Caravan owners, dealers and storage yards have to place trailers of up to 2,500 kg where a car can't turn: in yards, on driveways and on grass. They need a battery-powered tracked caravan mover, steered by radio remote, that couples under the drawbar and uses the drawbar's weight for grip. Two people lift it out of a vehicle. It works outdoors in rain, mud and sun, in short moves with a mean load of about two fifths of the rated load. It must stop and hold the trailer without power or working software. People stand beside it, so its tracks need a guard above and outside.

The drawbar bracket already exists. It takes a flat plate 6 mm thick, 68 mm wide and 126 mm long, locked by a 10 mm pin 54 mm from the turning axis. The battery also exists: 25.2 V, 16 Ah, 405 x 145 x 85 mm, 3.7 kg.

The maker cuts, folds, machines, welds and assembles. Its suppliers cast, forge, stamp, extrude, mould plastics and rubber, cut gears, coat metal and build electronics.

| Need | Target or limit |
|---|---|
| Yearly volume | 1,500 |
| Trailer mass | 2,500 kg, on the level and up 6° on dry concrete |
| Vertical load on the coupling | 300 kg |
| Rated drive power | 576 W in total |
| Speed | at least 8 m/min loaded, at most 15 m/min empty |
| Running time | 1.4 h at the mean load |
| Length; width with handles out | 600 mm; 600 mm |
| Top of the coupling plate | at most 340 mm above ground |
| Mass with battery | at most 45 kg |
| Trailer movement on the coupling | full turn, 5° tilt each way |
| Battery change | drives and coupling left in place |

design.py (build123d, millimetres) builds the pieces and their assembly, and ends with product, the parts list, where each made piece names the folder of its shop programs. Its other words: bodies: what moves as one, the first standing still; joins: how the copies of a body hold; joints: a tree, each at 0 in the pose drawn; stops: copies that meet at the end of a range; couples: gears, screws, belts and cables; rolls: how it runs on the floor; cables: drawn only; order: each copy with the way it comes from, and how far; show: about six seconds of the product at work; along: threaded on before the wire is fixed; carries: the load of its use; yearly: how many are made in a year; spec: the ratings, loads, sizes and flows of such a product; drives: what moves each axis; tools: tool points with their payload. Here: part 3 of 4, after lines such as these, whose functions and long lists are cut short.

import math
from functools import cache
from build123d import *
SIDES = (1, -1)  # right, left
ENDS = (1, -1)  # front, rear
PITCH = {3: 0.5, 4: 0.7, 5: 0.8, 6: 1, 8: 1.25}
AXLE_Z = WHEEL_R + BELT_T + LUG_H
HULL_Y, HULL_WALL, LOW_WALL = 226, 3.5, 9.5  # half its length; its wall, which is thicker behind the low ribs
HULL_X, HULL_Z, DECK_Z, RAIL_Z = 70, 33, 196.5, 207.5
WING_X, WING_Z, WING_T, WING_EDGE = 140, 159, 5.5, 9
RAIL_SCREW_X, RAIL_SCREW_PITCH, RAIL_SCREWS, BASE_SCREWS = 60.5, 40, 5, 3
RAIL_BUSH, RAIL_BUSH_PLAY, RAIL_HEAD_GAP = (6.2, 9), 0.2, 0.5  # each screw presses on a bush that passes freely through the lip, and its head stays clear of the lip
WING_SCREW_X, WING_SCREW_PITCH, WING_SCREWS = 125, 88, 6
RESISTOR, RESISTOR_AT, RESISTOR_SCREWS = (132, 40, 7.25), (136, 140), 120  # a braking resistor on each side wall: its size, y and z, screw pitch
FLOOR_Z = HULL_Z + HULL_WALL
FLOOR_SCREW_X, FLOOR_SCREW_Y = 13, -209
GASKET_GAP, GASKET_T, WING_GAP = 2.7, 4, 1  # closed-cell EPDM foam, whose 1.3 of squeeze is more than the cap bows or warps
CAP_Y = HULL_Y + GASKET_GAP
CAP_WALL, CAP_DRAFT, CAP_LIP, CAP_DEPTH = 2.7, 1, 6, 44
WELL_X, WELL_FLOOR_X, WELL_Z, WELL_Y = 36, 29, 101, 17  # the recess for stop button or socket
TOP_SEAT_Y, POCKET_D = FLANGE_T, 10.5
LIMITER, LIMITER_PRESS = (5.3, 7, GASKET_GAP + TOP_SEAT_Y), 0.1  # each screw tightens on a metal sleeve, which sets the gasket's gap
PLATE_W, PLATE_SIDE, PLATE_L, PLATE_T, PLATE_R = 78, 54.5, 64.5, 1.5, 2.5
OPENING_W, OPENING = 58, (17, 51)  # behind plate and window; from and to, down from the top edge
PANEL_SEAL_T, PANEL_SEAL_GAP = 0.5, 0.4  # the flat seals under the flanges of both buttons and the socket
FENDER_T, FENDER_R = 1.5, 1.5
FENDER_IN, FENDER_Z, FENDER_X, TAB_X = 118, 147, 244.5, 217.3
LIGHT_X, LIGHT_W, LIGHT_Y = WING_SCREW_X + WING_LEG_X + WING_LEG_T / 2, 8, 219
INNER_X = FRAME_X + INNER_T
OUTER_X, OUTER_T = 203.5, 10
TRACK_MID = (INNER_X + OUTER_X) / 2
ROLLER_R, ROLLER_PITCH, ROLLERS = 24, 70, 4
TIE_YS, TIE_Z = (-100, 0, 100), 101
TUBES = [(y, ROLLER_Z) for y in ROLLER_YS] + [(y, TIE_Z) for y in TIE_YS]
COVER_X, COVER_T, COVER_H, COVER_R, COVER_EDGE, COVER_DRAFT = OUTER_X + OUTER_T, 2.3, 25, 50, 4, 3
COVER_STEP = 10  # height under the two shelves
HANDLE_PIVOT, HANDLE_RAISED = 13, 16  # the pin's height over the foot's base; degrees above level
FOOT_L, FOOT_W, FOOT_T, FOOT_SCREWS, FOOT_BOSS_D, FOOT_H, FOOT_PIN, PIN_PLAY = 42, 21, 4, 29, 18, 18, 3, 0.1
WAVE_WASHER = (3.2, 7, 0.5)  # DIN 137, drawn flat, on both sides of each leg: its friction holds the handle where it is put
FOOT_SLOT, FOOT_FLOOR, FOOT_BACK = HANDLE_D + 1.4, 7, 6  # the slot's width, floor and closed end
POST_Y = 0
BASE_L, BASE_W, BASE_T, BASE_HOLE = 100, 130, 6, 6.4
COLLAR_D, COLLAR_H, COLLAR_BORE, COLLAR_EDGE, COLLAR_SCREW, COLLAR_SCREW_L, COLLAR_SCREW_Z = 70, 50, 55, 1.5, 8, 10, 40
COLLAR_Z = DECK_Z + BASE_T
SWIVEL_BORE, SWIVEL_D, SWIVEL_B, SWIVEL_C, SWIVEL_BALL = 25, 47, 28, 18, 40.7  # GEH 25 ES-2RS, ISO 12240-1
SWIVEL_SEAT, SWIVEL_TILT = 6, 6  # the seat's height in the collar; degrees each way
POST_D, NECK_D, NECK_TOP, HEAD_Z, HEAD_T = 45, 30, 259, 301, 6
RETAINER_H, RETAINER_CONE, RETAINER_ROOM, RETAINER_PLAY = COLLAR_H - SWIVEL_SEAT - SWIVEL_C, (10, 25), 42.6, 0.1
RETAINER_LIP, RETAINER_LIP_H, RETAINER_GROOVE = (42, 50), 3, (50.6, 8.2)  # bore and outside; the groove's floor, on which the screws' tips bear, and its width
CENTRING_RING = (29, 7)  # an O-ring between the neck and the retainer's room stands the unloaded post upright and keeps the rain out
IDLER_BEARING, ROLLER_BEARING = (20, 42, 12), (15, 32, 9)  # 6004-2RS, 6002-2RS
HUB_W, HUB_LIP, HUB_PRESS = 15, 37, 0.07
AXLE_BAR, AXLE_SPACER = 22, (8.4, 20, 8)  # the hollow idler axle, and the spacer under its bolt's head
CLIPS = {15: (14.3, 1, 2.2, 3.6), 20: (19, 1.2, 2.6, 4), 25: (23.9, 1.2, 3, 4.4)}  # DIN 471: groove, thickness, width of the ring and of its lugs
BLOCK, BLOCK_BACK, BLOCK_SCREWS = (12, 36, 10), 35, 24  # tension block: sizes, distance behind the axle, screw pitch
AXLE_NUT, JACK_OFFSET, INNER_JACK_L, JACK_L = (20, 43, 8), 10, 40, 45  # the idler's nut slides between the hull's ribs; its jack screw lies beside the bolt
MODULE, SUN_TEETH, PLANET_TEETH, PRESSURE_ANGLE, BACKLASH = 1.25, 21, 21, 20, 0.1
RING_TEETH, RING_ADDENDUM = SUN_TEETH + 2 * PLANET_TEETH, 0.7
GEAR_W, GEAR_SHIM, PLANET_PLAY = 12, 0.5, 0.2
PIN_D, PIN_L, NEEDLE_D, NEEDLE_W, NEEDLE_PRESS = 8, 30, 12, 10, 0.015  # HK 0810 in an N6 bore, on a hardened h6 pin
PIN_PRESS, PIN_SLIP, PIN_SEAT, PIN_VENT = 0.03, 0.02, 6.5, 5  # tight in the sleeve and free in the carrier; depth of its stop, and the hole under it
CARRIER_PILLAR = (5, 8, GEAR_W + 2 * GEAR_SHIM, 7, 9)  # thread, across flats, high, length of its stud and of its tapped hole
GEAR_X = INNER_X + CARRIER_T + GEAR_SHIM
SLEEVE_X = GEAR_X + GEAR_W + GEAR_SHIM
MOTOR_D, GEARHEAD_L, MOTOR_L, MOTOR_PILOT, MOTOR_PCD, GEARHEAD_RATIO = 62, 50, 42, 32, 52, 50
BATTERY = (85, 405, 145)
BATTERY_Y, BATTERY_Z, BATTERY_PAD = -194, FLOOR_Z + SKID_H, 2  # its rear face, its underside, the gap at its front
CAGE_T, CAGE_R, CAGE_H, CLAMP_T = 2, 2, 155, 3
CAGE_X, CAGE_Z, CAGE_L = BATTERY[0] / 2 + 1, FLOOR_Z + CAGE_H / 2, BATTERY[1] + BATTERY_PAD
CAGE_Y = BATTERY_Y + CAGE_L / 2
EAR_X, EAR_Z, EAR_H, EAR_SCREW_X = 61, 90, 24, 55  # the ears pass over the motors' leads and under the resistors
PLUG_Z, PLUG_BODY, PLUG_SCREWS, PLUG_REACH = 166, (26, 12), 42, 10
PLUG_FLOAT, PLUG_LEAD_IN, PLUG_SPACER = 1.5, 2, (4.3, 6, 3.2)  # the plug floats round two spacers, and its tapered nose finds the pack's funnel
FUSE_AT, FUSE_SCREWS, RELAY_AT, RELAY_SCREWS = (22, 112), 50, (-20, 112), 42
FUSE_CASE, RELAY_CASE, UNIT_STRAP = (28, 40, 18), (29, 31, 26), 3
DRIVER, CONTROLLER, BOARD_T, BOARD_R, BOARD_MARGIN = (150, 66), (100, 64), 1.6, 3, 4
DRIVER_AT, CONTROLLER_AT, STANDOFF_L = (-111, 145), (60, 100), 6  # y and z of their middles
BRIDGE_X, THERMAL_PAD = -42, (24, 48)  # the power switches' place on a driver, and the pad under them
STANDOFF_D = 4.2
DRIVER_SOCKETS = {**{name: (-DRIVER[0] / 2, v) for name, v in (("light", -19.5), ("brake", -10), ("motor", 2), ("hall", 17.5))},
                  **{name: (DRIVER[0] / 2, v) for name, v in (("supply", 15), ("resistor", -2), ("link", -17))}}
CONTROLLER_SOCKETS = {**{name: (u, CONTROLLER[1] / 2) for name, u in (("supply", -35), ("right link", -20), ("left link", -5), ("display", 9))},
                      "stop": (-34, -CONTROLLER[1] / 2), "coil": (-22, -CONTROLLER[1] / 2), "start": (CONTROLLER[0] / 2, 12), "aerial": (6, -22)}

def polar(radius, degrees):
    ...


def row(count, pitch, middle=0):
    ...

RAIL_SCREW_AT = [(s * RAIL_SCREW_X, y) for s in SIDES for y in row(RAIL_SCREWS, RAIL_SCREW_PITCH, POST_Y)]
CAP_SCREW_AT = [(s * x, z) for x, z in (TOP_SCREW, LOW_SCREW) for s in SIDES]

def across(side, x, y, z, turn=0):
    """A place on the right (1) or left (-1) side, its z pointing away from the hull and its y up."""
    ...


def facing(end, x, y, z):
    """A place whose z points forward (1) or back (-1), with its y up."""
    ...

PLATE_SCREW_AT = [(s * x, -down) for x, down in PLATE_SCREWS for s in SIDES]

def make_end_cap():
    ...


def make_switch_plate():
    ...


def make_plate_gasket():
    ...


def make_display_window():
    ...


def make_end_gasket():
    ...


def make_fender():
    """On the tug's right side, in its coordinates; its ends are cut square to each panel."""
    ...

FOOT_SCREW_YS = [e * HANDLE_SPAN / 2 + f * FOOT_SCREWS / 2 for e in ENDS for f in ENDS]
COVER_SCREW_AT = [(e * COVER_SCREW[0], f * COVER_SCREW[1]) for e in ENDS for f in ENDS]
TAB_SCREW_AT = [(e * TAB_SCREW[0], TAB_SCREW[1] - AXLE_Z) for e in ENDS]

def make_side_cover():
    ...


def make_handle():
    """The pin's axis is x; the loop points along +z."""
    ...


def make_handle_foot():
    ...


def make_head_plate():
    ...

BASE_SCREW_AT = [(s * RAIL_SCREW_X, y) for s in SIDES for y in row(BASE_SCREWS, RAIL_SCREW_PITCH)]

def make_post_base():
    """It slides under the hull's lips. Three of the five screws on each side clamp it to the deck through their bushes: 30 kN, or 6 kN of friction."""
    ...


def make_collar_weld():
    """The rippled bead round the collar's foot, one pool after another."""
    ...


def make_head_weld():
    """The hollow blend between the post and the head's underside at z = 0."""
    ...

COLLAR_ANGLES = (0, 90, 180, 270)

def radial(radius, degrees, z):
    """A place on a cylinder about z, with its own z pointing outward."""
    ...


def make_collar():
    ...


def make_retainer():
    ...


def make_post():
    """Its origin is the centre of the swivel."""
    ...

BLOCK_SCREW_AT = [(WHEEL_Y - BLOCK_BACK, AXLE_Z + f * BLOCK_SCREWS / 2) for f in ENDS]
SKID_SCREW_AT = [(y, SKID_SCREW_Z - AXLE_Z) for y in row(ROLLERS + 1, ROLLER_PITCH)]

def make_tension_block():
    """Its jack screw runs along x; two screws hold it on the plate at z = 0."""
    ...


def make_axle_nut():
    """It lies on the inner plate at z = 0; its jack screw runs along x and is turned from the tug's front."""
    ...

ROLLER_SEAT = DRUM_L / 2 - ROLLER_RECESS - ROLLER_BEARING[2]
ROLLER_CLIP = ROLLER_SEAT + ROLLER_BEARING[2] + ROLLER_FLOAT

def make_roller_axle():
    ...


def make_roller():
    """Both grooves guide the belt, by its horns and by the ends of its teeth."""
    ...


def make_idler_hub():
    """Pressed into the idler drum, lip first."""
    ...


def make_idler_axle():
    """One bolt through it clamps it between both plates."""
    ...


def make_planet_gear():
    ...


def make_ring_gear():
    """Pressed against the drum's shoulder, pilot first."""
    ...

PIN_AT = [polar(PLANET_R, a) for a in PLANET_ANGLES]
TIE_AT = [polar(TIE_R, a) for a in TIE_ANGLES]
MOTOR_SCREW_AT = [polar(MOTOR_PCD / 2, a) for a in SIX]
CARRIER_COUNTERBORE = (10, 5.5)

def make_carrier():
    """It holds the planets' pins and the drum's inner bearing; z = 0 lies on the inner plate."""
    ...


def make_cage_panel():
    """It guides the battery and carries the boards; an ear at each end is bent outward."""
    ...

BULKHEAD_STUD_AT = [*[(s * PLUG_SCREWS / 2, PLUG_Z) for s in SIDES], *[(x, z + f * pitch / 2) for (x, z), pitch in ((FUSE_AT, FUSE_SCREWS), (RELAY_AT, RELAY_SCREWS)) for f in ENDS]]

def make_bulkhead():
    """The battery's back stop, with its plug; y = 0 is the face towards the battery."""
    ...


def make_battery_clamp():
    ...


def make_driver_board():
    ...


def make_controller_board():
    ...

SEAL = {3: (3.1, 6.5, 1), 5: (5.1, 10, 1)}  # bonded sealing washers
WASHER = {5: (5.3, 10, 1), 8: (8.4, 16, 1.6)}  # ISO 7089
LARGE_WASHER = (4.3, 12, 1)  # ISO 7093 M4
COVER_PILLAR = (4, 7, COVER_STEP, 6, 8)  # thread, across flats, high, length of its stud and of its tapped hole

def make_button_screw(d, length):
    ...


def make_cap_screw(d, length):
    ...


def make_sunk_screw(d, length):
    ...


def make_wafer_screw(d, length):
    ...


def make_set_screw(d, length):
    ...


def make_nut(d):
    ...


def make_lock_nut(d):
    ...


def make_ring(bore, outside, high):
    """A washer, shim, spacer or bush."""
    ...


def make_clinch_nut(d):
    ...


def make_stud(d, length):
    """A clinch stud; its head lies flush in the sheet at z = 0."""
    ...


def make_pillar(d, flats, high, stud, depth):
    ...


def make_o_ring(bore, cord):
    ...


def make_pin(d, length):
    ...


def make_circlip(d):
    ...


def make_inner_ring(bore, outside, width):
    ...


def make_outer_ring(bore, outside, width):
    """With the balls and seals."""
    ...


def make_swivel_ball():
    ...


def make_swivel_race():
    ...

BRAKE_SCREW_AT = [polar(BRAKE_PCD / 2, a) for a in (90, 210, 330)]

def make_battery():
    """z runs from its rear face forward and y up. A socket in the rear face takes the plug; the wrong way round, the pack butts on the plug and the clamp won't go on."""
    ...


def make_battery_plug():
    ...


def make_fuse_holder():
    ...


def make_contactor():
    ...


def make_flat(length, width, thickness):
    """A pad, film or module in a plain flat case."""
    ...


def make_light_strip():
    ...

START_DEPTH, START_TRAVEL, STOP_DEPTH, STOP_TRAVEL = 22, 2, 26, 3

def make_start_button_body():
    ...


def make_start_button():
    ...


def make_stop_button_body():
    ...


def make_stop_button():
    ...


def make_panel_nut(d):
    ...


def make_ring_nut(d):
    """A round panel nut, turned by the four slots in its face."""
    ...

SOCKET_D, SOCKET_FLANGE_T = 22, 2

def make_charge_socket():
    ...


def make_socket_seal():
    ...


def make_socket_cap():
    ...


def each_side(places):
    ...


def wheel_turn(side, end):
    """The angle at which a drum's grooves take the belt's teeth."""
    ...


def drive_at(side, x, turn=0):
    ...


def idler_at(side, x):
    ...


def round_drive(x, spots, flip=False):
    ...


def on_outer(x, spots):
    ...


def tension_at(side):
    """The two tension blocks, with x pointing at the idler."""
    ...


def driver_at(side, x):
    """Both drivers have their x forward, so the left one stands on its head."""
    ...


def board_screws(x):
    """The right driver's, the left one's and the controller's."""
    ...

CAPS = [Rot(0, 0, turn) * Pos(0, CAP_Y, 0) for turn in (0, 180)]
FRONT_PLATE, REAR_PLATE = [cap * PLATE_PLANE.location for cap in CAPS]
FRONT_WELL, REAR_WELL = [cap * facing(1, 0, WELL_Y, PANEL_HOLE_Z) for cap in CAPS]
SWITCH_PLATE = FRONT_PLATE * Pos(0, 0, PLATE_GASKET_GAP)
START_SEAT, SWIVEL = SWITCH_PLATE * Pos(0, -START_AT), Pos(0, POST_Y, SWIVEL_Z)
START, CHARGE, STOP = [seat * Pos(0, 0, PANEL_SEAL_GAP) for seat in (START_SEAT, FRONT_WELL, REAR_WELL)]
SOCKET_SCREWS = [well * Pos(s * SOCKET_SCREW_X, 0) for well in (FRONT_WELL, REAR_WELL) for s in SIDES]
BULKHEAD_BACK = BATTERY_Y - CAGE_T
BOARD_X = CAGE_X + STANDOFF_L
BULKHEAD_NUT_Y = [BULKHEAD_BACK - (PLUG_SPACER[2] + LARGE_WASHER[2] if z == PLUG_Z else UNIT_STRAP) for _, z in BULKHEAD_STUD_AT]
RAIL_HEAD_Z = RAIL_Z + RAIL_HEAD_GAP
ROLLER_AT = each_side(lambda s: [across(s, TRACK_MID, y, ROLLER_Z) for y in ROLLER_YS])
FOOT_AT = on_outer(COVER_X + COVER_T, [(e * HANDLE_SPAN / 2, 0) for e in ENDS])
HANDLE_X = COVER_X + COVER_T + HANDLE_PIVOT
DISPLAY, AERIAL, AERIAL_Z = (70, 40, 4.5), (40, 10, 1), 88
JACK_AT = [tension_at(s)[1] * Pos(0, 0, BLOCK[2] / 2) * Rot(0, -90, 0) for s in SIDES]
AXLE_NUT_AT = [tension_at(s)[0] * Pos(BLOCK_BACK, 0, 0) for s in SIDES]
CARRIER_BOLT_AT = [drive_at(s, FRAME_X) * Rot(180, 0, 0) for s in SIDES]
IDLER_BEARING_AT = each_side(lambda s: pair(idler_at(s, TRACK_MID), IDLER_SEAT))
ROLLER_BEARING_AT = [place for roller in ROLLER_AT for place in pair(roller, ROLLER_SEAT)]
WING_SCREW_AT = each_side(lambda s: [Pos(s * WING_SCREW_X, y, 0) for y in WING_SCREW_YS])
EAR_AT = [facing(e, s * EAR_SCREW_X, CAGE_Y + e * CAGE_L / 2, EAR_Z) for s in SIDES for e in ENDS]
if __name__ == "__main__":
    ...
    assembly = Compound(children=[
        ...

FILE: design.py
        *[drive_at(s, GEAR_X + PLANET_PLAY / 2) * Pos(at) * Rot(0, 0, wheel_turn(s, -1) * RING_TEETH / PLANET_TEETH) * make_planet_gear() for s in SIDES for at in PIN_AT],  # Planet gear
        *[at * make_ring(PIN_D + 0.03, NEEDLE_D, NEEDLE_W) for at in round_drive(GEAR_X + (GEAR_W - NEEDLE_W) / 2, PIN_AT)],  # Planet bearing
        *[at * make_pin(PIN_D, PIN_L) for at in round_drive(SLEEVE_X + PIN_SEAT - PIN_L, PIN_AT)],  # Planet pin
        *[at * make_ring(PIN_D + 0.1, 14, GEAR_SHIM) for at in round_drive(GEAR_X + GEAR_W, PIN_AT)],  # Sleeve shim
        *[at * make_ring(PIN_D + 0.1, 14, GEAR_SHIM) for at in round_drive(GEAR_X - GEAR_SHIM, PIN_AT)],  # Carrier shim
        *[drive_at(s, GEAR_X, wheel_turn(s, -1)) * make_ring_gear() for s in SIDES],  # Ring gear
        *[drive_at(s, INNER_X) * make_carrier() for s in SIDES],  # Carrier
        *[at * make_pillar(*CARRIER_PILLAR) for at in round_drive(SLEEVE_X, TIE_AT, True)],  # Carrier spacer
        *[at * make_cap_screw(5, 12) for at in round_drive(INNER_X + CARRIER_COUNTERBORE[1], TIE_AT, True)],  # Carrier screw
        *[idler_at(s, TRACK_MID) * make_idler_axle() for s in SIDES],  # Idler axle
        *[at * Pos(0, 0, IDLER_BEARING[2] - HUB_W) * make_idler_hub() for at in IDLER_BEARING_AT],  # Idler hub
        *[at * make_inner_ring(*IDLER_BEARING) for at in IDLER_BEARING_AT],  # Idler bearing inner
        *[at * make_outer_ring(*IDLER_BEARING) for at in IDLER_BEARING_AT],  # Idler bearing outer
        *[at * Pos(0, 0, IDLER_BEARING[2]) * make_circlip(IDLER_BEARING[0]) for at in IDLER_BEARING_AT],  # Idler circlip
        *[at * make_ring(*WASHER[8]) for at in CARRIER_BOLT_AT],  # Carrier washer
        *[at * Pos(0, 0, WASHER[8][2]) * make_cap_screw(8, 16) for at in CARRIER_BOLT_AT],  # Carrier bolt
        *[idler_at(s, COVER_X) * make_ring(*AXLE_SPACER) for s in SIDES],  # Axle spacer
        *[idler_at(s, COVER_X + AXLE_SPACER[2]) * make_cap_screw(8, 150) for s in SIDES],  # Idler bolt
        *[at * make_axle_nut() for at in AXLE_NUT_AT],  # Axle nut
        *[at * Pos(INNER_JACK_L - BLOCK_BACK + BLOCK[0] / 2, JACK_OFFSET, AXLE_NUT[2] / 2) * Rot(0, 90, 0) * make_set_screw(5, INNER_JACK_L) for at in AXLE_NUT_AT],  # Inner jack screw
        *[at * make_tension_block() for at in each_side(tension_at)],  # Tension block
        *[across(s, INNER_X, y, z) * make_button_screw(5, 16) for s in SIDES for y, z in BLOCK_SCREW_AT],  # Inner block screw
        *[across(s, OUTER_X, y, z) * Rot(180, 0, 0) * make_button_screw(5, 16) for s in SIDES for y, z in BLOCK_SCREW_AT],  # Outer block screw
        *[at * Pos(0, 0, JACK_L - BLOCK_BACK + AXLE_SPACER[1] / 2) * make_cap_screw(5, JACK_L) for at in JACK_AT],  # Jack screw
        *[at * Pos(0, 0, BLOCK[0] / 2) * Rot(0, 0, 30) * make_nut(5) for at in JACK_AT],  # Jack nut
        *[at * make_roller() for at in ROLLER_AT],  # Roller
        *[at * make_roller_axle() for at in ROLLER_AT],  # Roller axle
        *[at * make_inner_ring(*ROLLER_BEARING) for at in ROLLER_BEARING_AT],  # Roller bearing inner
        *[at * make_outer_ring(*ROLLER_BEARING) for at in ROLLER_BEARING_AT],  # Roller bearing outer
        *[at * Pos(0, 0, ROLLER_CLIP - ROLLER_SEAT) * make_circlip(ROLLER_BEARING[0]) for at in ROLLER_BEARING_AT],  # Roller circlip
        *[at * make_pillar(*COVER_PILLAR) for at in on_outer(COVER_X, COVER_SCREW_AT)],  # Cover pillar
        *[across(s, COVER_X, 0, AXLE_Z) * make_side_cover() for s in SIDES],  # Side cover
        *[at * make_wafer_screw(4, 8) for at in on_outer(COVER_X + COVER_STEP + COVER_T, COVER_SCREW_AT)],  # Cover screw
        *[at * make_handle_foot() for at in FOOT_AT],  # Handle foot
        *[across(s, HANDLE_X, 0, AXLE_Z) * Rot(-HANDLE_RAISED, 0, 0) * make_handle() for s in SIDES],  # Handle
        *[at * Pos(-8, 0, HANDLE_PIVOT) * Rot(0, 90, 0) * make_ring(1.8, FOOT_PIN, 16) for at in FOOT_AT],  # Handle pin
        *[at * Pos(e * FOOT_SLOT / 2, 0, HANDLE_PIVOT) * Rot(0, -90 * e, 0) * make_ring(*WAVE_WASHER) for at in FOOT_AT for e in ENDS],  # Handle washer
        *[at * make_sunk_screw(4, 12) for at in on_outer(COVER_X + COVER_T + FOOT_T, [(y, 0) for y in FOOT_SCREW_YS])],  # Foot screw
        *[Rot(0, 0, turn) * Pos(LIGHT_X, 0, FENDER_Z) * make_light_strip() for turn in (0, 180)],  # Light strip
        *[Rot(0, 0, turn) * make_fender() for turn in (0, 180)],  # Fender
        *[Pos(0, 0, FENDER_Z - FENDER_T) * at * Rot(180, 0, 0) * make_clinch_nut(5) for at in WING_SCREW_AT],  # Fender nut
        *[Pos(0, 0, WING_Z) * at * make_button_screw(5, 16) for at in WING_SCREW_AT],  # Fender screw
        *[at * make_ring(*WASHER[5]) for at in on_outer(TAB_X, TAB_SCREW_AT)],  # Tab washer
        *[at * make_button_screw(5, 12) for at in on_outer(TAB_X + WASHER[5][2], TAB_SCREW_AT)],  # Tab screw
        Pos(0, POST_Y, DECK_Z) * make_post_base(),  # Post base-1
        Pos(0, POST_Y, COLLAR_Z) * make_collar(),  # Collar-1
        Pos(0, POST_Y, COLLAR_Z) * make_collar_weld(),  # Collar weld-1
        *[Pos(x, POST_Y + y, COLLAR_Z) * make_ring(*RAIL_BUSH, RAIL_HEAD_Z - COLLAR_Z) for x, y in BASE_SCREW_AT],  # Base bush
        *[Pos(x, y, DECK_Z) * make_ring(*RAIL_BUSH, RAIL_HEAD_Z - DECK_Z) for x, y in RAIL_SCREW_AT if abs(y - POST_Y) > BASE_L / 2],  # Rail bush
        *[Pos(x, y, RAIL_HEAD_Z) * make_button_screw(6, 20) for x, y in RAIL_SCREW_AT],  # Rail screw
        SWIVEL * make_swivel_race(),  # Swivel race-1
        SWIVEL * make_swivel_ball(),  # Swivel ball-1
        SWIVEL * Pos(0, 0, SWIVEL_C / 2) * make_retainer(),  # Retainer-1
        SWIVEL * Pos(0, 0, (SWIVEL_C - CENTRING_RING[1]) / 2 + RETAINER_CONE[0]) * make_o_ring(*CENTRING_RING),  # Centring ring-1
        *[Pos(0, POST_Y, COLLAR_Z) * radial(RETAINER_GROOVE[0] / 2 + COLLAR_SCREW_L, a, COLLAR_SCREW_Z) * make_button_screw(COLLAR_SCREW, COLLAR_SCREW_L) for a in COLLAR_ANGLES],  # Collar screw
        SWIVEL * make_post(),  # Post-1
        SWIVEL * Pos(0, 0, -SWIVEL_B / 2 - CLIPS[SWIVEL_BORE][1]) * make_circlip(SWIVEL_BORE),  # Post circlip-1
        Pos(0, POST_Y, HEAD_Z) * make_head_plate(),  # Head plate-1
        Pos(0, POST_Y, HEAD_Z) * make_head_weld(),  # Head weld-1
        *[across(s, CAGE_X, CAGE_Y, CAGE_Z) * make_cage_panel() for s in SIDES],  # Cage panel
        *[at * Pos(0, 0, -CAGE_T) * Rot(180, 0, 0) * make_clinch_nut(4) for at in EAR_AT],  # Ear nut
        *[at * Pos(0, 0, t) * make_button_screw(4, 8) for at, t in zip(EAR_AT, 2 * (CLAMP_T, CAGE_T))],  # Ear screw
        Pos(0, BATTERY_Y, 0) * make_bulkhead(),  # Bulkhead-1
        *[Pos(s * FLOOR_SCREW_X, FLOOR_SCREW_Y, FLOOR_Z + CAGE_T) * make_clinch_nut(5) for s in SIDES],  # Floor nut
        *[Pos(s * FLOOR_SCREW_X, FLOOR_SCREW_Y, HULL_Z - SEAL[5][2]) * make_ring(*SEAL[5]) for s in SIDES],  # Floor seal
        *[Pos(s * FLOOR_SCREW_X, FLOOR_SCREW_Y, HULL_Z - SEAL[5][2]) * Rot(180, 0, 0) * make_button_screw(5, 10) for s in SIDES],  # Floor screw
        facing(-1, 0, BULKHEAD_BACK, PLUG_Z) * Rot(0, 0, 90) * make_battery_plug(),  # Battery plug-1
        facing(-1, FUSE_AT[0], BULKHEAD_BACK, FUSE_AT[1]) * make_fuse_holder(),  # Fuse holder-1
        facing(-1, RELAY_AT[0], BULKHEAD_BACK, RELAY_AT[1]) * make_contactor(),  # Contactor-1
        *[facing(-1, x, BATTERY_Y, z) * make_stud(4, 12) for x, z in BULKHEAD_STUD_AT],  # Bulkhead stud
        *[facing(-1, x, BULKHEAD_BACK, z) * make_ring(*PLUG_SPACER) for x, z in BULKHEAD_STUD_AT[:2]],  # Plug spacer
        *[facing(-1, x, BULKHEAD_BACK - PLUG_SPACER[2], z) * make_ring(*LARGE_WASHER) for x, z in BULKHEAD_STUD_AT[:2]],  # Plug washer
        *[facing(-1, x, y, z) * make_lock_nut(4) for (x, z), y in zip(BULKHEAD_STUD_AT, BULKHEAD_NUT_Y)],  # Bulkhead nut
        *[at * make_ring(3, STANDOFF_D, STANDOFF_L) for at in board_screws(CAGE_X)],  # Board standoff
        *[at * make_cap_screw(3, 6) for at in board_screws(BOARD_X + BOARD_T)],  # Board screw
        *[driver_at(s, CAGE_X + CAGE_T) * Pos(BRIDGE_X, 0) * make_flat(*THERMAL_PAD, STANDOFF_L - CAGE_T + 0.5) for s in SIDES],  # Thermal pad
        *[driver_at(s, BOARD_X) * make_driver_board() for s in SIDES],  # Driver board
        across(1, BOARD_X, *CONTROLLER_AT) * make_controller_board(),  # Controller board-1
        facing(1, 0, BATTERY_Y, BATTERY_Z + BATTERY[2] / 2) * make_battery(),  # Battery-1
        facing(-1, 0, BATTERY_Y + CAGE_L, EAR_Z) * make_flat(70, 20, BATTERY_PAD + 1),  # Battery pad-1
        facing(1, 0, BATTERY_Y + CAGE_L, EAR_Z) * make_battery_clamp(),  # Battery clamp-1
        *[facing(e, 0, e * HULL_Y, 0) * make_end_gasket() for e in ENDS],  # End gasket
        *[at * make_end_cap() for at in CAPS],  # End cap
        *[at * facing(1, x, -GASKET_GAP, z) * make_ring(*LIMITER) for at in CAPS for x, z in CAP_SCREW_AT],  # Cap sleeve
        *[at * facing(1, x, TOP_SEAT_Y, z) * make_ring(*SEAL[5]) for at in CAPS for x, z in CAP_SCREW_AT],  # Cap seal
        *[at * facing(1, x, TOP_SEAT_Y + SEAL[5][2], z) * make_button_screw(5, 16) for at in CAPS for x, z in CAP_SCREW_AT],  # Cap screw
        FRONT_PLATE * Pos(0, 0, -PLATE_T) * make_plate_gasket(),  # Plate gasket-1
        SWITCH_PLATE * Pos(0, 0, -PLATE_T) * make_switch_plate(),  # Switch plate-1
        *[SWITCH_PLATE * Pos(at) * make_button_screw(4, 12) for at in PLATE_SCREW_AT],  # Plate screw
        *[FRONT_PLATE * Pos(*at, -PLATE_T - CAP_WALL) * Rot(180, 0, 0) * make_lock_nut(4) for at in PLATE_SCREW_AT],  # Plate nut
        START_SEAT * make_ring(16, 18.6, PANEL_SEAL_T),  # Start button seal-1
        START * make_start_button_body(),  # Start button body-1
        START * make_start_button(),  # Start button-1
        START_SEAT * Pos(0, 0, -PLATE_T) * make_panel_nut(16),  # Start button nut-1
        FRONT_WELL * make_socket_seal(),  # Socket seal-1
        CHARGE * make_charge_socket(),  # Charge socket-1
        CHARGE * make_socket_cap(),  # Socket cap-1
        *[at * make_ring(*SEAL[3]) for at in SOCKET_SCREWS[2:]],  # Blank seal
        *[at * Pos(0, 0, seat) * make_button_screw(3, 10) for at, seat in zip(SOCKET_SCREWS, 2 * [PANEL_SEAL_GAP + SOCKET_FLANGE_T] + 2 * [SEAL[3][2]])],  # Socket screw
        *[at * Pos(0, 0, -CAP_WALL) * Rot(180, 0, 30) * make_lock_nut(3) for at in SOCKET_SCREWS],  # Socket nut
        REAR_PLATE * Pos(0, 0, -PLATE_T) * make_display_window(),  # Display window-1
        REAR_PLATE * Pos(0, -sum(OPENING) / 2, -PLATE_T - CAP_WALL - DISPLAY[2]) * make_flat(*DISPLAY),  # Display-1
        REAR_WELL * make_ring(22, 25, PANEL_SEAL_T),  # Stop button seal-1
        STOP * make_stop_button_body(),  # Stop button body-1
        STOP * make_stop_button(),  # Stop button-1
        REAR_WELL * Pos(0, 0, -CAP_WALL) * make_ring_nut(22),  # Stop button nut-1
        CAPS[1] * facing(-1, 0, WELL_Y - CAP_WALL, AERIAL_Z) * make_flat(*AERIAL),  # Aerial-1
    ])


# ---------------------------------------------------------------- the product

BLACK, STAINLESS, ZINC, PLAIN = "black powder paint", "stainless steel", "zinc steel", "aluminium"
MADE = {
    "Hull": ("aluminium 6063-T6", "#857868 anodised aluminium"), "End cap": ("ASA", "black plastic"), "End gasket": ("foam", "black foam"),
    "Plate gasket": ("rubber EPDM", "black rubber"), "Switch plate": ("stainless steel 304", STAINLESS), "Display window": ("acrylic", "clear"), "Fender": ("aluminium 5052-H32", "#c6c9c8 paint"),
    "Track": ("rubber NR", "#3c4146 rubber"), "Skid": ("acetal (POM)", "black plastic"), "Side cover": ("ASA", "black plastic"), "Handle": ("stainless steel 304", STAINLESS), "Handle foot": ("stainless steel 304", STAINLESS),
    "Right inner plate": ("structural steel S355", ZINC), "Left inner plate": ("structural steel S355", ZINC), "Right outer plate": ("aluminium 6061-T6", PLAIN), "Left outer plate": ("aluminium 6061-T6", PLAIN),
    "Tie tube": ("aluminium 6061-T6", PLAIN), "Tension block": ("mild steel S235", ZINC), "Axle nut": ("mild steel S235", ZINC), "Roller": ("acetal (POM)", "black plastic"), "Roller axle": ("aluminium 6061-T6", PLAIN),
    "Drum": ("aluminium 6061-T6", PLAIN), "Idler drum": ("aluminium 6061-T6", PLAIN), "Idler hub": ("aluminium 6061-T6", PLAIN), "Idler axle": ("structural steel S355", ZINC), "Motor sleeve": ("aluminium 6061-T6", PLAIN), "Carrier": ("aluminium 6061-T6", PLAIN),
    "Sun gear": ("case-hardening steel 16MnCr5", "steel"), "Planet gear": ("case-hardening steel 16MnCr5", "steel"), "Ring gear": ("alloy steel 42CrMo4", "steel"),
    "Post base": ("mild steel S235", BLACK), "Collar": ("mild steel S235", BLACK), "Retainer": ("structural steel S355", BLACK), "Post": ("structural steel S355", BLACK), "Head plate": ("structural steel S355", BLACK),
    "Cage panel": ("aluminium 5052-H32", PLAIN), "Bulkhead": ("aluminium 5052-H32", PLAIN), "Battery clamp": ("aluminium 5052-H32", PLAIN),
    "Driver board": ("FR4", "green plastic"), "Controller board": ("FR4", "green plastic")}
# Screws are set with medium threadlocker, which also seals the threads that go through the hull; those that pass through plastic have a nylon patch or a nylon-insert nut
STANDARD = {
    "Frame bolt": "ISO4762 M6x140", "Frame dowel": "ISO2338 6x14", "Skid screw": "ISO7380 M5x20", "Resistor screw": "ISO7380 M5x10", "Sleeve screw": "ISO7380 M5x20", "Motor screw": "ISO10642 M4x16", "Brake screw": "ISO4762 M3x20", "Carrier screw": "ISO4762 M5x12",
    "Carrier washer": "ISO7089 M8", "Carrier bolt": "ISO4762 M8x16", "Idler bolt": "ISO4762 M8x150", "Inner block screw": "ISO7380 M5x16", "Outer block screw": "ISO7380 M5x16",
    "Inner jack screw": "ISO4026 M5x40", "Jack screw": "ISO4762 M5x45", "Jack nut": "ISO4032 M5", "Foot screw": "ISO10642 M4x12", "Handle washer": "DIN137 M3", "Fender nut": "CLINCH M5", "Fender screw": "ISO7380 M5x16",
    "Tab washer": "ISO7089 M5", "Tab screw": "ISO7380 M5x12", "Rail screw": "ISO7380 M6x20", "Collar screw": "ISO7380 M8x10", "Ear nut": "CLINCH M4", "Ear screw": "ISO7380 M4x8",
    "Floor nut": "CLINCH M5", "Floor screw": "ISO7380 M5x10", "Bulkhead stud": "STUD M4x12", "Bulkhead nut": "ISO10511 M4", "Board standoff": "STANDOFF M3x6", "Board screw": "ISO4762 M3x6", "Cap screw": "ISO7380 M5x16",
    "Plate screw": "ISO7380 M4x12", "Plate nut": "ISO10511 M4", "Socket screw": "ISO7380 M3x10", "Socket nut": "ISO10511 M3",
    "Idler bearing inner": "BEARING 6004", "Idler bearing outer": "BEARING 6004", "Roller bearing inner": "BEARING 6002", "Roller bearing outer": "BEARING 6002"}


def unit(name, material, finish, grams, threads=()):
    return {"bought": name, "material": material, "finish": finish, "grams": grams, **({"threads": list(threads)} if threads else {})}


def thread(male, d, start, stop, at=(0, 0), pitch=None):
    return {"male": male, "d": d, "pitch": pitch or PITCH[d], "from": [*at, start], "to": [*at, stop]}


def pillar_threads(d, flats, high, stud, depth):
    return [thread(True, d, 0, -stud), thread(False, d, high, high - depth)]


GEAR_MOTOR = ("brushless planetary gear motor 62 mm, 24 V 288 W, 5000 rpm, short-time duty, IP65, splined output, Hall sensors, rear shaft, "
              "with a hardened servo gearbox 50:1 (10 x 5) for 40 N m rated, 64 N m in starts and 80 N m in emergency stops")
BRAKE = "enclosed spring-applied brake 1.3 N m, 24 V 7 W, IP65 on its O-ring, bore 8 with flat, 56 x 15"
THIN_BEARING, SWIVEL_BEARING = "ball bearing 61814-2RS, 70 x 90 x 10, sealed", "spherical plain bearing GEH 25 ES-2RS, 25 x 47 x 28, sealed"
START_BUTTON, STOP_BUTTON = "panel push button 16 mm, momentary, flush, 3 A, lit 24 V, short body, IP65", "emergency stop button 22 mm, 28 mm head, twist release, 1 NC, 5 A, IP65"
CHARGE_SOCKET = "flanged charge socket 22 mm, 2 pins, 30 V 15 A, IP67, with screw cap"
UNITS = {
    "Gearhead": unit(GEAR_MOTOR, "steel", "steel", 780, [thread(False, 4, 0, 10, at) for at in MOTOR_SCREW_AT]), "Gearhead shaft": unit(GEAR_MOTOR, "steel", "steel", 70),
    "Motor stator": unit(GEAR_MOTOR, "steel and copper", "black paint", 530, [thread(False, 3, MOTOR_L, MOTOR_L - 7, at) for at in BRAKE_SCREW_AT]), "Motor rotor": unit(GEAR_MOTOR, "steel and magnets", "steel", 190),
    "Brake body": unit(BRAKE, "mild steel S235", ZINC, 220), "Brake disc": unit(BRAKE, "steel hub, aluminium disc with linings", "black linings", 17),
    "Drum bearing inner": unit(THIN_BEARING, "bearing steel", "ground steel", 50), "Drum bearing outer": unit(THIN_BEARING, "bearing steel", "ground steel", 85),
    "Swivel ball": unit(SWIVEL_BEARING, "bearing steel", "blackened steel", 110), "Swivel race": unit(SWIVEL_BEARING, "bearing steel", "blackened steel", 90),
    "Planet pin": unit("hardened and ground bearing pin 8 h6 x 30, 60 HRC", "bearing steel", "ground steel", 11.7),
    "Planet bearing": unit("needle bearing HK 0810, 8 x 12 x 10", "bearing steel", "steel", 3.2), "Carrier spacer": unit("steel hexagon standoff M5 x 13, male 7 and female", "steel", ZINC, 5.3, pillar_threads(*CARRIER_PILLAR)),
    "Sleeve shim": unit("shim ring DIN 988 8 x 14 x 0.5", "spring steel", "steel", 0.4), "Carrier shim": unit("shim ring DIN 988 8 x 14 x 0.5", "spring steel", "steel", 0.4),
    "Roller circlip": unit("shaft circlip DIN 471 15 x 1, groove 14.3 x 1.1", STAINLESS, STAINLESS, 0.7), "Handle pin": unit("slotted spring pin ISO 8752 3 x 16, heavy duty", STAINLESS, STAINLESS, 0.6),
    "Idler circlip": unit("shaft circlip DIN 471 20 x 1.2, groove 19 x 1.3", "spring steel", "blackened steel", 1.3),
    "Post circlip": unit("shaft circlip DIN 471 25 x 1.2, groove 23.9 x 1.3", "spring steel", "blackened steel", 1.9),
    "Cover pillar": unit("hexagon standoff M4 x 10, male 6 and female", "brass", "nickel", 3.3, pillar_threads(*COVER_PILLAR)),
    "Cover screw": unit("wafer head socket screw M4 x 8, head 8.8 x 1", STAINLESS, STAINLESS, 1.2, [thread(True, 4, 0, -8)]),
    "Base bush": unit("steel spacer sleeve 6.2 x 9 x 5.5", STAINLESS, STAINLESS, 1.4), "Rail bush": unit("steel spacer sleeve 6.2 x 9 x 11.5", STAINLESS, STAINLESS, 3),
    "Cap sleeve": unit("knurled compression limiter 5.3 x 7 x 6", "brass", "nickel", 0.8),
    "Plug spacer": unit("steel spacer sleeve 4.3 x 6 x 3.2", "steel", ZINC, 0.3), "Plug washer": unit("large washer ISO 7093 M4, 12 x 1", "steel", ZINC, 0.8),
    "Collar weld": unit("welding wire G3Si1, laid as a 6 mm fillet", "mild steel S235", BLACK, 48), "Head weld": unit("welding wire G3Si1, laid as a 5 mm fillet", "mild steel S235", BLACK, 9),
    "Braking resistor": unit("flat aluminium-housed braking resistor 4.7 ohm, 200 W on a heat sink, 132 x 40 x 7.25, with a 2-pole socket", "aluminium and ceramic", PLAIN, 110,
                             [thread(False, 5, 0, RESISTOR[2], (u, 0)) for u in row(2, RESISTOR_SCREWS)]),
    "Hull grommet": unit("slit sealing grommet for a 20 mm hole, five leads of 3 mm, 3.5 mm panel", "rubber EPDM", "black rubber", 3.3),
    "Light grommet": unit("slit sealing grommet for a 10 mm hole, leads of 1.4 and 2 mm, 3.5 mm panel", "rubber EPDM", "black rubber", 1),
    "Plate grommet": unit("push-in rubber grommet for a 20 mm hole and a 16 mm tube, 10 mm panel", "rubber EPDM", "black rubber", 2.7),
    "Conduit": unit("nylon tube 16 x 14, 128 long", "PA6", "black plastic", 6.7), "Vent": unit("self-adhesive acoustic membrane vent 19 mm, for a 10 mm hole, IP67", "PET", "black plastic", 0.2),
    **{name: unit(f"bonded seal M{d}, {SEAL[d][1]} x {SEAL[d][2]}, stainless and nitrile", "stainless steel with an NBR lip", STAINLESS, grams) for name, d, grams in (("Floor seal", 5, 0.4), ("Resistor seal", 5, 0.4), ("Cap seal", 5, 0.4), ("Blank seal", 3, 0.2))},
    "Axle spacer": unit("steel spacer sleeve 8.4 x 20 x 8", "steel", ZINC, 16), "Cord ply": unit("endless rubberised aramid cord ply 1238 x 146 x 0.8", "aramid fabric", "black fabric", 174),
    "Light strip": unit("side-emitting LED strip in silicone 8 x 6.5, 24 V 4 W, IP67", "silicone", "#4f8dff plastic", 28),
    "Battery": unit("lithium battery pack 7S 25.2 V 16 Ah, with protection board and thermistor", "cells in an ABS case", "#24466e plastic", 3675),

    "Battery pad": unit("self-adhesive foam pad 70 x 20 x 3", "foam", "black foam", 1), "Thermal pad": unit("thermal gap pad 24 x 48 x 4.5, 3 W/mK", "silicone", "grey rubber", 12),
    "Battery plug": unit("keyed blade battery connector, floating, 60 A, with charge contacts, flanged", "PA6 and copper", "yellow plastic", 22),
    "Fuse holder": unit("three-way fuse holder with MIDI fuse 50 A and blade fuses 15 A and 3 A, 58 V", "PA6 and copper", "red plastic", 45), "Contactor": unit("power relay 24 V coil, 80 A, normally open, flanged", "PA6 and copper", "black plastic", 55),
    "Start button body": unit(START_BUTTON, "stainless steel 304", STAINLESS, 13, [thread(True, 16, 0, -12, pitch=1)]), "Start button": unit(START_BUTTON, "stainless steel 304", STAINLESS, 2),
    "Start button nut": unit("panel nut M16 x 1", "brass", "nickel", 2.4, [thread(False, 16, 0, -3, pitch=1)]),
    "Stop button body": unit(STOP_BUTTON, "stainless steel 304", STAINLESS, 35, [thread(True, 22, 0, -12, pitch=1)]), "Stop button": unit(STOP_BUTTON, "aluminium", "#b5122e paint", 14),
    "Stop button nut": unit("slotted round panel nut M22 x 1, 26 x 5", "brass", "nickel", 6, [thread(False, 22, 0, -5, pitch=1)]),
    "Charge socket": unit(CHARGE_SOCKET, "PA6", "black plastic", 18, [thread(True, 22, 4, 12, pitch=1.5)]), "Socket cap": unit(CHARGE_SOCKET, "PA6", "#3d93c9 plastic", 5, [thread(False, 22, 4.5, 12, pitch=1.5)]),
    **{f"{name} seal": unit(f"flat panel seal 0.5 thick for a {part}", "rubber EPDM", "black rubber", grams)
       for name, part, grams in (("Start button", "16 mm push button", 0.04), ("Stop button", "22 mm push button", 0.06), ("Socket", "flanged 22 mm socket", 0.14))},
    "Display": unit("colour TFT display module 2.4 inch, serial, 5 V 0.5 W", "glass and FR4", "#39505e plastic", 22), "Aerial": unit("self-adhesive 2.4 GHz aerial 40 x 10 with U.FL lead", "polyimide", "black plastic", 1)}
pieces = {
    **{name: {"folder": name.lower().replace(" ", "_"), "material": material, "finish": finish} for name, (material, finish) in MADE.items()},
    "Brake seal": {"bought": "ORING 41x1.5"}, "Centring ring": {"bought": "ORING 29x7"},
    **{name: {"bought": size, **({} if size.startswith("BEARING") else {"finish": STAINLESS})} for name, size in STANDARD.items()}, **UNITS}
for name in ("Resistor screw", "Resistor seal"):
    pieces[name]["finish"] = "blackened stainless steel"


def some(name, count, group=0):
    """The names of the group-th lot of count copies: group 0 is the right side or the front, 1 the left side or the rear."""
    return [f"{name}-{group * count + k + 1}" for k in range(count)]


def one(name, number):
    """The name of a copy, counted from 0."""
    return f"{name}-{number + 1}"


def put(copies, way=None, travel=30, **more):
    return {"put": [copies] if isinstance(copies, str) else copies, **({"from": list(way), "travel": travel} if way else {}), **more}


def group(name, *steps):
    return {"group": name, "steps": list(steps)}


def point(place, *at):
    return [round(v, 2) for v in (place * Pos(*at)).position]


def normal(place, way=1):
    return [round(way * v, 4) for v in Plane(place).z_dir]


def hinge(name, at, axis, **more):
    return {"name": name, "type": "hinge", "on": "frame", "moves": name, "at": at, "axis": list(axis), **more}


def bearing(name, number):
    return [one(f"{name} bearing inner", number), one(f"{name} bearing outer", number)]


ABOVE, BELOW, AHEAD, BEHIND = (0, 0, 1), (0, 0, -1), (0, 1, 0), (0, -1, 0)
ROLLING = (-1, 0, 0)  # a wheel that turns about this drives the tug forward
HANDLE_TOP = 19  # degrees above level at which the loop meets its feet
bodies, joints, joins, couples, stops, drives, order = {"frame": ["Hull-1"]}, [], [], [], [], [], []
order += [put("Hull-1"), put("Vent-1", (1, 0, 0), 15)]
joins += [["Vent-1", "Hull-1", "glue"]]

for n, (side, hand) in enumerate(zip(SIDES, ("right", "left"))):
    out, inward = (side, 0, 0), (-side, 0, 0)
    inner_plate_copy, outer_plate_copy = f"{hand.title()} inner plate-1", f"{hand.title()} outer plate-1"
    drum, idler, hubs, blocks = one("Drum", n), one("Idler drum", n), some("Idler hub", 2, n), some("Tension block", 2, n)
    sleeve, carrier, sun, ring_gear, axle, track, handle = [one(name, n) for name in ("Motor sleeve", "Carrier", "Sun gear", "Ring gear", "Idler axle", "Track", "Handle")]
    gearhead, shaft, stator, rotor, brake, disc = [one(name, n) for name in ("Gearhead", "Gearhead shaft", "Motor stator", "Motor rotor", "Brake body", "Brake disc")]
    planets, needles, pins = [some(name, 3, n) for name in ("Planet gear", "Planet bearing", "Planet pin")]
    feet, foot_pins, dowels = [some(name, 2, n) for name in ("Handle foot", "Handle pin", "Frame dowel")]
    drum_bearings, idler_bearings = [[bearing(name, 2 * n + k) for k in (0, 1)] for name in ("Drum", "Idler")]
    drive_axis = point(drive_at(side, TRACK_MID))

    # The drive: rotor, gearhead, sun, three planets, ring and drum; the belt takes idler and rollers along.
    # 0.66 N m at 4200 rpm, through 150:1 at 86%, is 85 N m: 1.5 kN a track at 10 m/min. The brake holds 3.5 kN a track. The gear room is packed with grease.
    # The gearbox gives 29 N m at that load and 58 at the peak, and takes 69 when the brake falls.
    bodies |= {f"{hand} drive": [drum, ring_gear, *[b[1] for b in drum_bearings]], f"{hand} sun": [sun, shaft], f"{hand} rotor": [rotor, disc],
               f"{hand} idler": [idler, *hubs, *[b[1] for b in idler_bearings]], f"{hand} handle": [handle]}
    joints += [hinge(f"{hand} {name}", drive_axis, ROLLING) for name in ("drive", "sun", "rotor")] + [hinge(f"{hand} idler", point(idler_at(side, TRACK_MID)), ROLLING)]
    for k, (planet, needle, pin) in enumerate(zip(planets, needles, pins)):
        bodies[f"{hand} planet {k + 1}"] = [planet, needle]
        joints.append(hinge(f"{hand} planet {k + 1}", point(drive_at(side, GEAR_X + GEAR_W / 2), *PIN_AT[k]), ROLLING))
        couples.append({"follows": f"{hand} planet {k + 1}", "drive": f"{hand} drive", "ratio": RING_TEETH / PLANET_TEETH, "between": [planet, ring_gear]})
        joins += [[needle, planet, "press"], [pin, sleeve, "press"]]
    couples += [{"follows": f"{hand} sun", "drive": f"{hand} planet 1", "ratio": -PLANET_TEETH / SUN_TEETH, "between": [sun, planets[0]]},
                {"follows": f"{hand} rotor", "drive": f"{hand} sun", "ratio": GEARHEAD_RATIO, "between": [rotor, shaft], "unit": True},
                {"follows": f"{hand} idler", "drive": f"{hand} drive", "between": [idler, drum], "belt": track}]
    drives.append({"joint": f"{hand} drive", "by": [stator, rotor], "rated": 85, "peak": 170, "speed": 200, "brake": True})
    joins += [[disc, rotor, "press"], [drum_bearings[0][0], carrier, "press"], [drum_bearings[1][0], sleeve, "press"], *[[b[1], drum, "glue"] for b in drum_bearings], [ring_gear, drum, "press"]]
    joins += [[dowel, "Hull-1", "press"] for dowel in dowels]
    for hub, (inner, outer), clip in zip(hubs, idler_bearings, some("Idler circlip", 2, n)):
        joins += [[hub, idler, "press"], [outer, hub, "press"], [inner, axle, "press"], [clip, axle, "snap"]]
    joins += [[pin, foot, "press"] for pin, foot in zip(foot_pins, feet)] + [[nut, one("Fender", n), "press"] for nut in some("Fender nut", WING_SCREWS, n)]
    joins += [[one("Hull grommet", n), "Hull-1", "snap"], [one("Light grommet", n), "Hull-1", "snap"], [one("Plate grommet", n), outer_plate_copy, "snap"],
              [one("Conduit", n), one("Plate grommet", n), "press"], [one("Light strip", n), "Hull-1", "glue"], [track, one("Cord ply", n), "overmould"]]
    joints.append(hinge(f"{hand} handle", [side * HANDLE_X, 0, AXLE_Z], (0, -side, 0), range=[-90 - HANDLE_RAISED, HANDLE_TOP - HANDLE_RAISED], holds_by=[one("Handle washer", 4 * n), handle]))
    stops += [{"joint": f"{hand} handle", "at": at, "between": [handle, feet[0]]} for at in joints[-1]["range"]]

    def tensioner(k, plate, screws, way):
        return [put(plate), put(blocks[k], way), put(some(screws, 2, n), [-v for v in way])]

    # Each drum bearing is pressed on by its inner ring and slides into the drum, so that no force of assembly goes through its balls
    drive_unit = group(
        f"{hand} drive unit", put(sleeve), put(pins, inward), put(drum_bearings[1], inward, 90), put([gearhead, shaft, stator, rotor], out, 115), put(some("Motor screw", 6, n), inward), put(some("Carrier spacer", 3, n), inward),
        put(disc, out), group(f"{hand} brake", put(brake), put(one("Brake seal", n), inward, 10)), put(f"@{hand} brake", out), put(some("Brake screw", 3, n), out, 40), put(sun, inward),
        group(f"{hand} drum", put(drum), put(ring_gear, inward)), put(f"@{hand} drum", inward, 130), put(some("Sleeve shim", 3, n), inward),
        *[step for k in range(3) for step in (group(f"{hand} planet {k}", put(planets[k]), put(needles[k], inward)), put(f"@{hand} planet {k}", inward))], put(some("Carrier shim", 3, n), inward),
        group(f"{hand} carrier", put(carrier), put(drum_bearings[0], out)), put(f"@{hand} carrier", inward), put(some("Carrier screw", 3, n), inward, 40))
    idler_unit = group(
        f"{hand} idler unit", put(idler), put(hubs[0], inward), put(hubs[1], out), put(idler_bearings[0], inward), put(axle, out, 130), put(idler_bearings[1], out),
        put(one("Idler circlip", 2 * n), inward), put(one("Idler circlip", 2 * n + 1), out))
    rollers = []
    for k in range(n * ROLLERS, (n + 1) * ROLLERS):
        name, roller, roller_axle, ends = f"{hand} roller {k % ROLLERS + 1}", one("Roller", k), one("Roller axle", k), [bearing("Roller", 2 * k + e) for e in (0, 1)]
        bodies[name] = [roller, *[b[1] for b in ends]]
        joints.append(hinge(name, point(ROLLER_AT[k]), ROLLING))
        couples.append({"follows": name, "drive": f"{hand} drive", "between": [roller, drum], "belt": track})
        clips = some("Roller circlip", 2, k)
        joins += [[outer, roller, "press"] for _, outer in ends] + [[clip, roller_axle, "snap"] for clip in clips]
        rollers += [group(name, put(roller), put(ends[0], inward), put(roller_axle, out, 130), put(ends[1], out), put(clips[0], inward), put(clips[1], out)), put(f"@{name}", out, 130)]
    # The track unit is stacked on a jig whose seven pins stand in the tubes and guide the outer plate down. The belt goes on before that plate, with the idler
    # lying in it: run back by 18, the idler leaves 36 of slack, and the horns need 33 to pass over the drum and the rollers. Belt and idler are put one by one
    order += [
        put([one("Hull grommet", n), one("Light grommet", n), *dowels], out, 15), put(one("Braking resistor", n), AHEAD, 170), put(some("Resistor seal", 2, n), out, 15), put(some("Resistor screw", 2, n), out, 15),
        group(f"{hand} track unit", *tensioner(0, inner_plate_copy, "Inner block screw", inward), drive_unit, put(f"@{hand} drive unit", out), put(one("Carrier washer", n), inward), put(one("Carrier bolt", n), inward),
              *rollers, put(some("Tie tube", len(TIE_YS), n), out, 130), idler_unit, put(f"@{hand} idler unit", out), put(one("Cord ply", n), in_place="opened"), put(track, in_place="opened"),
              group(f"{hand} outer frame", *tensioner(1, outer_plate_copy, "Outer block screw", out), put(one("Plate grommet", n), out, 15), put(one("Conduit", n), inward), put(some("Cover pillar", 4, n), out),
                    put(one("Skid", n), out), put(some("Skid screw", len(SKID_SCREW_AT), n), inward)),
              put(f"@{hand} outer frame", out, 130), put(some("Sleeve screw", 6, n), out, 40), put(one("Axle spacer", n), out), put(one("Idler bolt", n), out, 170), put(one("Axle nut", n), inward, 15),
              put(one("Inner jack screw", n), AHEAD, 45), group(f"{hand} jack", put(one("Jack screw", n)), put(one("Jack nut", n), AHEAD, 50)), put(f"@{hand} jack", BEHIND, 35)),
        put(f"@{hand} track unit", out, 80), put(some("Frame bolt", len(TUBES), n), out, 170), put(one("Side cover", n), out), put(some("Cover screw", 4, n), out),
        put(feet, out), put(some("Foot screw", 4, n), out), put(handle, out), put(some("Handle washer", 4, n), out, 15), *[put(pin, (0, side * e, 0), 20) for pin, e in zip(foot_pins, ENDS)],
        put(one("Light strip", n), out), group(f"{hand} fender", put(one("Fender", n)), put(some("Fender nut", WING_SCREWS, n), BELOW, 10)), put(f"@{hand} fender", out, 130),
        put(some("Fender screw", WING_SCREWS, n), ABOVE), put(some("Tab washer", 2, n), out), put(some("Tab screw", 2, n), out)]

# The post: two weldments, and the swivel bearing between them. An end of the tracks lifts only above 3.38 kN of pull, whichever end is uphill
bodies["post"] = ["Post-1", "Head plate-1", "Head weld-1", "Swivel ball-1", "Post circlip-1"]
joints.append({"name": "swivel", "type": "ball", "on": "frame", "moves": "post", "at": point(SWIVEL), "axis": ABOVE, "range": {"tilt": [-SWIVEL_TILT, SWIVEL_TILT], "lean": [-SWIVEL_TILT, SWIVEL_TILT], "turn": [-180, 180]},
               "holds_by": ["Centring ring-1", "Post-1"]})
joins += [["Collar-1", "Post base-1", "weld"], ["Collar weld-1", "Collar-1", "weld"], ["Head plate-1", "Post-1", "weld"], ["Head weld-1", "Post-1", "weld"],
          ["Swivel ball-1", "Post-1", "press"], ["Swivel race-1", "Collar-1", "press"], ["Post circlip-1", "Post-1", "snap"], ["Centring ring-1", "Retainer-1", "press"]]
order += [
    group("base", put("Post base-1"), put("Collar-1", ABOVE), put("Collar weld-1", ABOVE, 55)), put("@base", AHEAD, 290),
    put(some("Base bush", 2 * BASE_SCREWS) + some("Rail bush", 2 * (RAIL_SCREWS - BASE_SCREWS)), ABOVE, 15), put(some("Rail screw", 2 * RAIL_SCREWS), ABOVE),
    group("post", put("Post-1"), put("Head plate-1", ABOVE), put("Head weld-1", BELOW, 105), group("retainer", put("Retainer-1"), put("Centring ring-1", BELOW, 15)), put("@retainer", BELOW, 60),
          put(["Swivel ball-1", "Swivel race-1"], BELOW, 35), put("Post circlip-1", BELOW, 10)), put("@post", ABOVE, 55),
    *[put(name, [*polar(1, a), 0], 20) for name, a in zip(some("Collar screw", 4), COLLAR_ANGLES)]]

# The cage is wired on the bench and goes in from the rear. The battery goes in from the front, and comes out there once the cap and the clamp are off
panels = []
for n, side in enumerate(SIDES):
    out, panel, nuts = (side, 0, 0), one("Cage panel", n), some("Ear nut", 2, n)
    standoffs, screws = [some(name, 4, n) + some(name, 4, 2) * (side > 0) for name in ("Board standoff", "Board screw")]
    joins += [[copy, panel, "press"] for copy in nuts + standoffs] + [[one("Thermal pad", n), panel, "glue"]]
    panels += [group(f"panel {n}", put(panel), put(nuts[0], BEHIND, 10), put(nuts[1], AHEAD, 10), put(standoffs, (-side, 0, 0), 10), put(one("Thermal pad", n), out),
                     put([one("Driver board", n), *["Controller board-1"] * (side > 0)], out), put(screws, out)), put(f"@panel {n}", AHEAD)]
joins += [[copy, "Bulkhead-1", "press"] for copy in some("Floor nut", 2) + some("Bulkhead stud", 6)] + [["Battery pad-1", "Battery clamp-1", "glue"]]
order += [
    group("cage", put("Bulkhead-1"), put(some("Floor nut", 2), ABOVE, 10), put(some("Bulkhead stud", 6), AHEAD, 15), put(["Battery plug-1", "Fuse holder-1", "Contactor-1"], BEHIND),
          put(some("Plug spacer", 2), BEHIND), put(some("Plug washer", 2), BEHIND), put(some("Bulkhead nut", 6), BEHIND), *panels, put(["Ear screw-2", "Ear screw-4"], BEHIND)),
    put("@cage", BEHIND, 450), put(some("Floor seal", 2), BELOW, 15), put(some("Floor screw", 2), BELOW, 15), put("Battery-1", AHEAD, 430),
    group("clamp", put("Battery clamp-1"), put("Battery pad-1", BEHIND)), put("@clamp", AHEAD), put(["Ear screw-1", "Ear screw-3"], AHEAD)]

# The caps, with their controls; both come from one mould, so two screws blank the socket's holes in the rear one.
for name, place, travel in (("Start button", START, START_TRAVEL), ("Stop button", STOP, STOP_TRAVEL)):
    bodies[name.lower()] = [f"{name}-1"]
    joints.append({"name": name.lower(), "type": "slide", "on": "frame", "moves": name.lower(), "at": point(place), "axis": normal(place, -1), "range": [0, travel], "holds_by": [f"{name}-1", f"{name} body-1"]})
joins += [[copy, "End cap-2", "glue"] for copy in ("Display window-1", "Display-1", "Aerial-1")] + [[copy, one("End cap", n), "press"] for n in (0, 1) for copy in some("Cap sleeve", 4, n)]
order += [
    group("front cap", put("End cap-1"), put(some("Cap sleeve", 4), BEHIND, 15), put("Socket seal-1", AHEAD), put("Charge socket-1", AHEAD), put(some("Socket screw", 2), AHEAD), put(some("Socket nut", 2), BEHIND), put("Socket cap-1", AHEAD),
          put("Plate gasket-1", normal(START)), group("switch", put("Switch plate-1"), put("Start button seal-1", normal(START)), put(["Start button body-1", "Start button-1"], normal(START)), put("Start button nut-1", normal(START, -1))), put("@switch", normal(START), 35),
          put(some("Plate screw", 4), normal(START)), put(some("Plate nut", 4), normal(START, -1), 15)),
    group("rear cap", put("End cap-2"), put(some("Cap sleeve", 4, 1), AHEAD, 15), put("Display window-1", normal(REAR_PLATE)), put("Display-1", normal(REAR_PLATE, -1), 15), put("Aerial-1", AHEAD), put(some("Blank seal", 2), BEHIND), put(some("Socket screw", 2, 1), BEHIND), put(some("Socket nut", 2, 1), AHEAD),
          put("Stop button seal-1", BEHIND), put(["Stop button body-1", "Stop button-1"], BEHIND, 45), put("Stop button nut-1", AHEAD))]
for n, (name, way) in enumerate((("@front cap", AHEAD), ("@rear cap", BEHIND))):
    order += [put(one("End gasket", n), way), put(name, way, 60), put(some("Cap seal", 4, n), way), put(some("Cap screw", 4, n), way)]

# The electrics
# Pack rail, 25.2 V (18.6 to 29.4), 26 A rated and 52 A peak: battery, blade plug, 50 A fuse, 80 A contactor, and a 4 mm2 pair to each driver's XT60 and its own 25 A fuse.
# Control rail, 25.2 V, 2 A: from the 3 A fuse and the plug's minus to the controller's latch. The start button closes the latch and the processor holds it; a long press
# or ten idle minutes open it, and then nothing draws from the pack. Behind it the controller makes 5 V (0.7 A) and 3.3 V (0.4 A), and feeds the display, the button's lamp and the links.
# The display's 5 V lead ends in a four-way JST XH plug, which fits no other socket; the start button's and the light strips' 24 V leads end in four-way JST PH plugs.
# The stop button's lead ends in the only three-way PH plug, so that it can't be changed over with the contactor coil's two-way plug beside it.
# Run rail, 25.2 V, 0.8 A: the control rail through the stop button's closed contact and the controller's switch. It is the only supply of both brake coils (24 V, 0.3 A each)
# and of the drivers' 12 V for their gates, and a motor that is driven by its load can't feed it. So the stop button, with no processor's help, lets the springs apply the brakes,
# turns both bridges off, and drops the contactor, whose coil (24 V, 0.15 A) hangs on the same contact. On loss of radio the controller opens its switch.
# The run rail also fills each driver's 600 uF through 100 ohm for 0.3 s before the contactor closes.
# Each driver feeds one motor (13 A rated, 26 A peak) by three 1.5 mm2 phase leads on an MR30, reads its Hall sensors by a 5-core lead, lifts its brake by a 2-core lead,
# and dims one light strip (a plus lead and a 3-core return for its colours). A 5-core link brings it both rails and its orders.
# Downhill each motor returns 200 W. When the pack won't take it, a comparator on the driver switches that side's 4.7 ohm resistor on at 31.5 V (210 W) and off at 30.1 V.
# The charge socket goes by a 15 A fuse to the plug's charge contacts. The aerial goes to the controller.
# Motor, Hall, brake and light leads are plugged 40 inside the hull's open rear end, the resistors' leads inside its front end, and the caps' leads at the caps.
# The motors' heat goes by their sleeves into the outer plates, the drivers' by the gap pads into the cage, and the resistors' into the hull.


def cable(d, colour, *corners):
    """A lead through corners, each bent to a radius of a little over three diameters."""
    corners = [Vector(c) for c in corners]
    ways = [(b - a).normalized() for a, b in zip(corners, corners[1:])]
    through = [(corners[0], ways[0])]
    for corner, a, b in zip(corners[1:], ways, ways[1:]):
        reach = 3.1 * d * math.tan(math.radians(a.get_angle(b)) / 2)
        through += [(corner - a * reach, a), (corner + b * reach, b)]
    through.append((corners[-1], ways[-1]))
    return {"d": d, "finish": f"{colour} rubber", "through": [["frame", [round(v, 2) for v in at], [round(v, 3) for v in way]] for at, way in through]}


SOCKET_X = BOARD_X + BOARD_T + 2


def driver_socket(side, name, pin=0):
    u, v = DRIVER_SOCKETS[name]
    return side * SOCKET_X, DRIVER_AT[0] + u, DRIVER_AT[1] + side * (v + pin)


def into_driver(side, name, x, y, pin=0):
    """The last corners of a lead that comes to a socket's height at x and y."""
    socket = driver_socket(side, name, pin)
    return [(side * x, y, socket[2]), socket]


def into_controller(name, from_y, lane, pin=0):
    """The last corners of a lead that runs along a lane (x, z) beside the cage, and turns into a socket at the controller's upper or lower edge."""
    y, z = [a + b for a, b in zip(CONTROLLER_AT, CONTROLLER_SOCKETS[name])]
    return [(lane[0], from_y, lane[1]), (lane[0], y + pin, lane[1]), (SOCKET_X, y + pin, z)]


PLUG_Y, FUSE_Y, RELAY_Y = BULKHEAD_BACK - 9, BULKHEAD_BACK - FUSE_CASE[2], BULKHEAD_BACK - RELAY_CASE[2]  # their terminal faces
FUSE_X, RELAY_X, STOP_Y, WING_LEAD_Y = FUSE_AT[0], RELAY_AT[0], point(STOP, 0, 0, -STOP_DEPTH)[1], -CAP_Y - 2
FUSE_FOOT, FUSE_TOP = row(2, FUSE_CASE[1], FUSE_AT[1])
LIGHT_AT, LIGHT_LEAD_Z, LIGHT_TURN_X = LIGHT_X + LIGHT_W / 2, 150, 79
TOP_LANE, POWER_LANE, CHARGE_LANE = 182, 107, 53  # z: over the drivers, between them and the ears, under the motors' leads
START_SOCKET = [a + b for a, b in zip(CONTROLLER_AT, CONTROLLER_SOCKETS["start"])]
# Colour, socket, place in it, the angle at which it leaves the motor, and the x and y at which it climbs behind the cage, in the order of the grommet's ways
MOTOR_LEADS = (("yellow", "motor", 3.5, -8, 55, -214), ("green", "motor", 0, 0, 55, -210), ("blue", "motor", -3.5, 8, 55, -206), ("grey", "brake", 0, 22, 48.8, -202), ("black", "hall", 0, -22, 51.5, -218))
LEAD_R, LEAD_CRESTS = 29.7, (220, 221.5)  # x under the side cover: the phases, the others
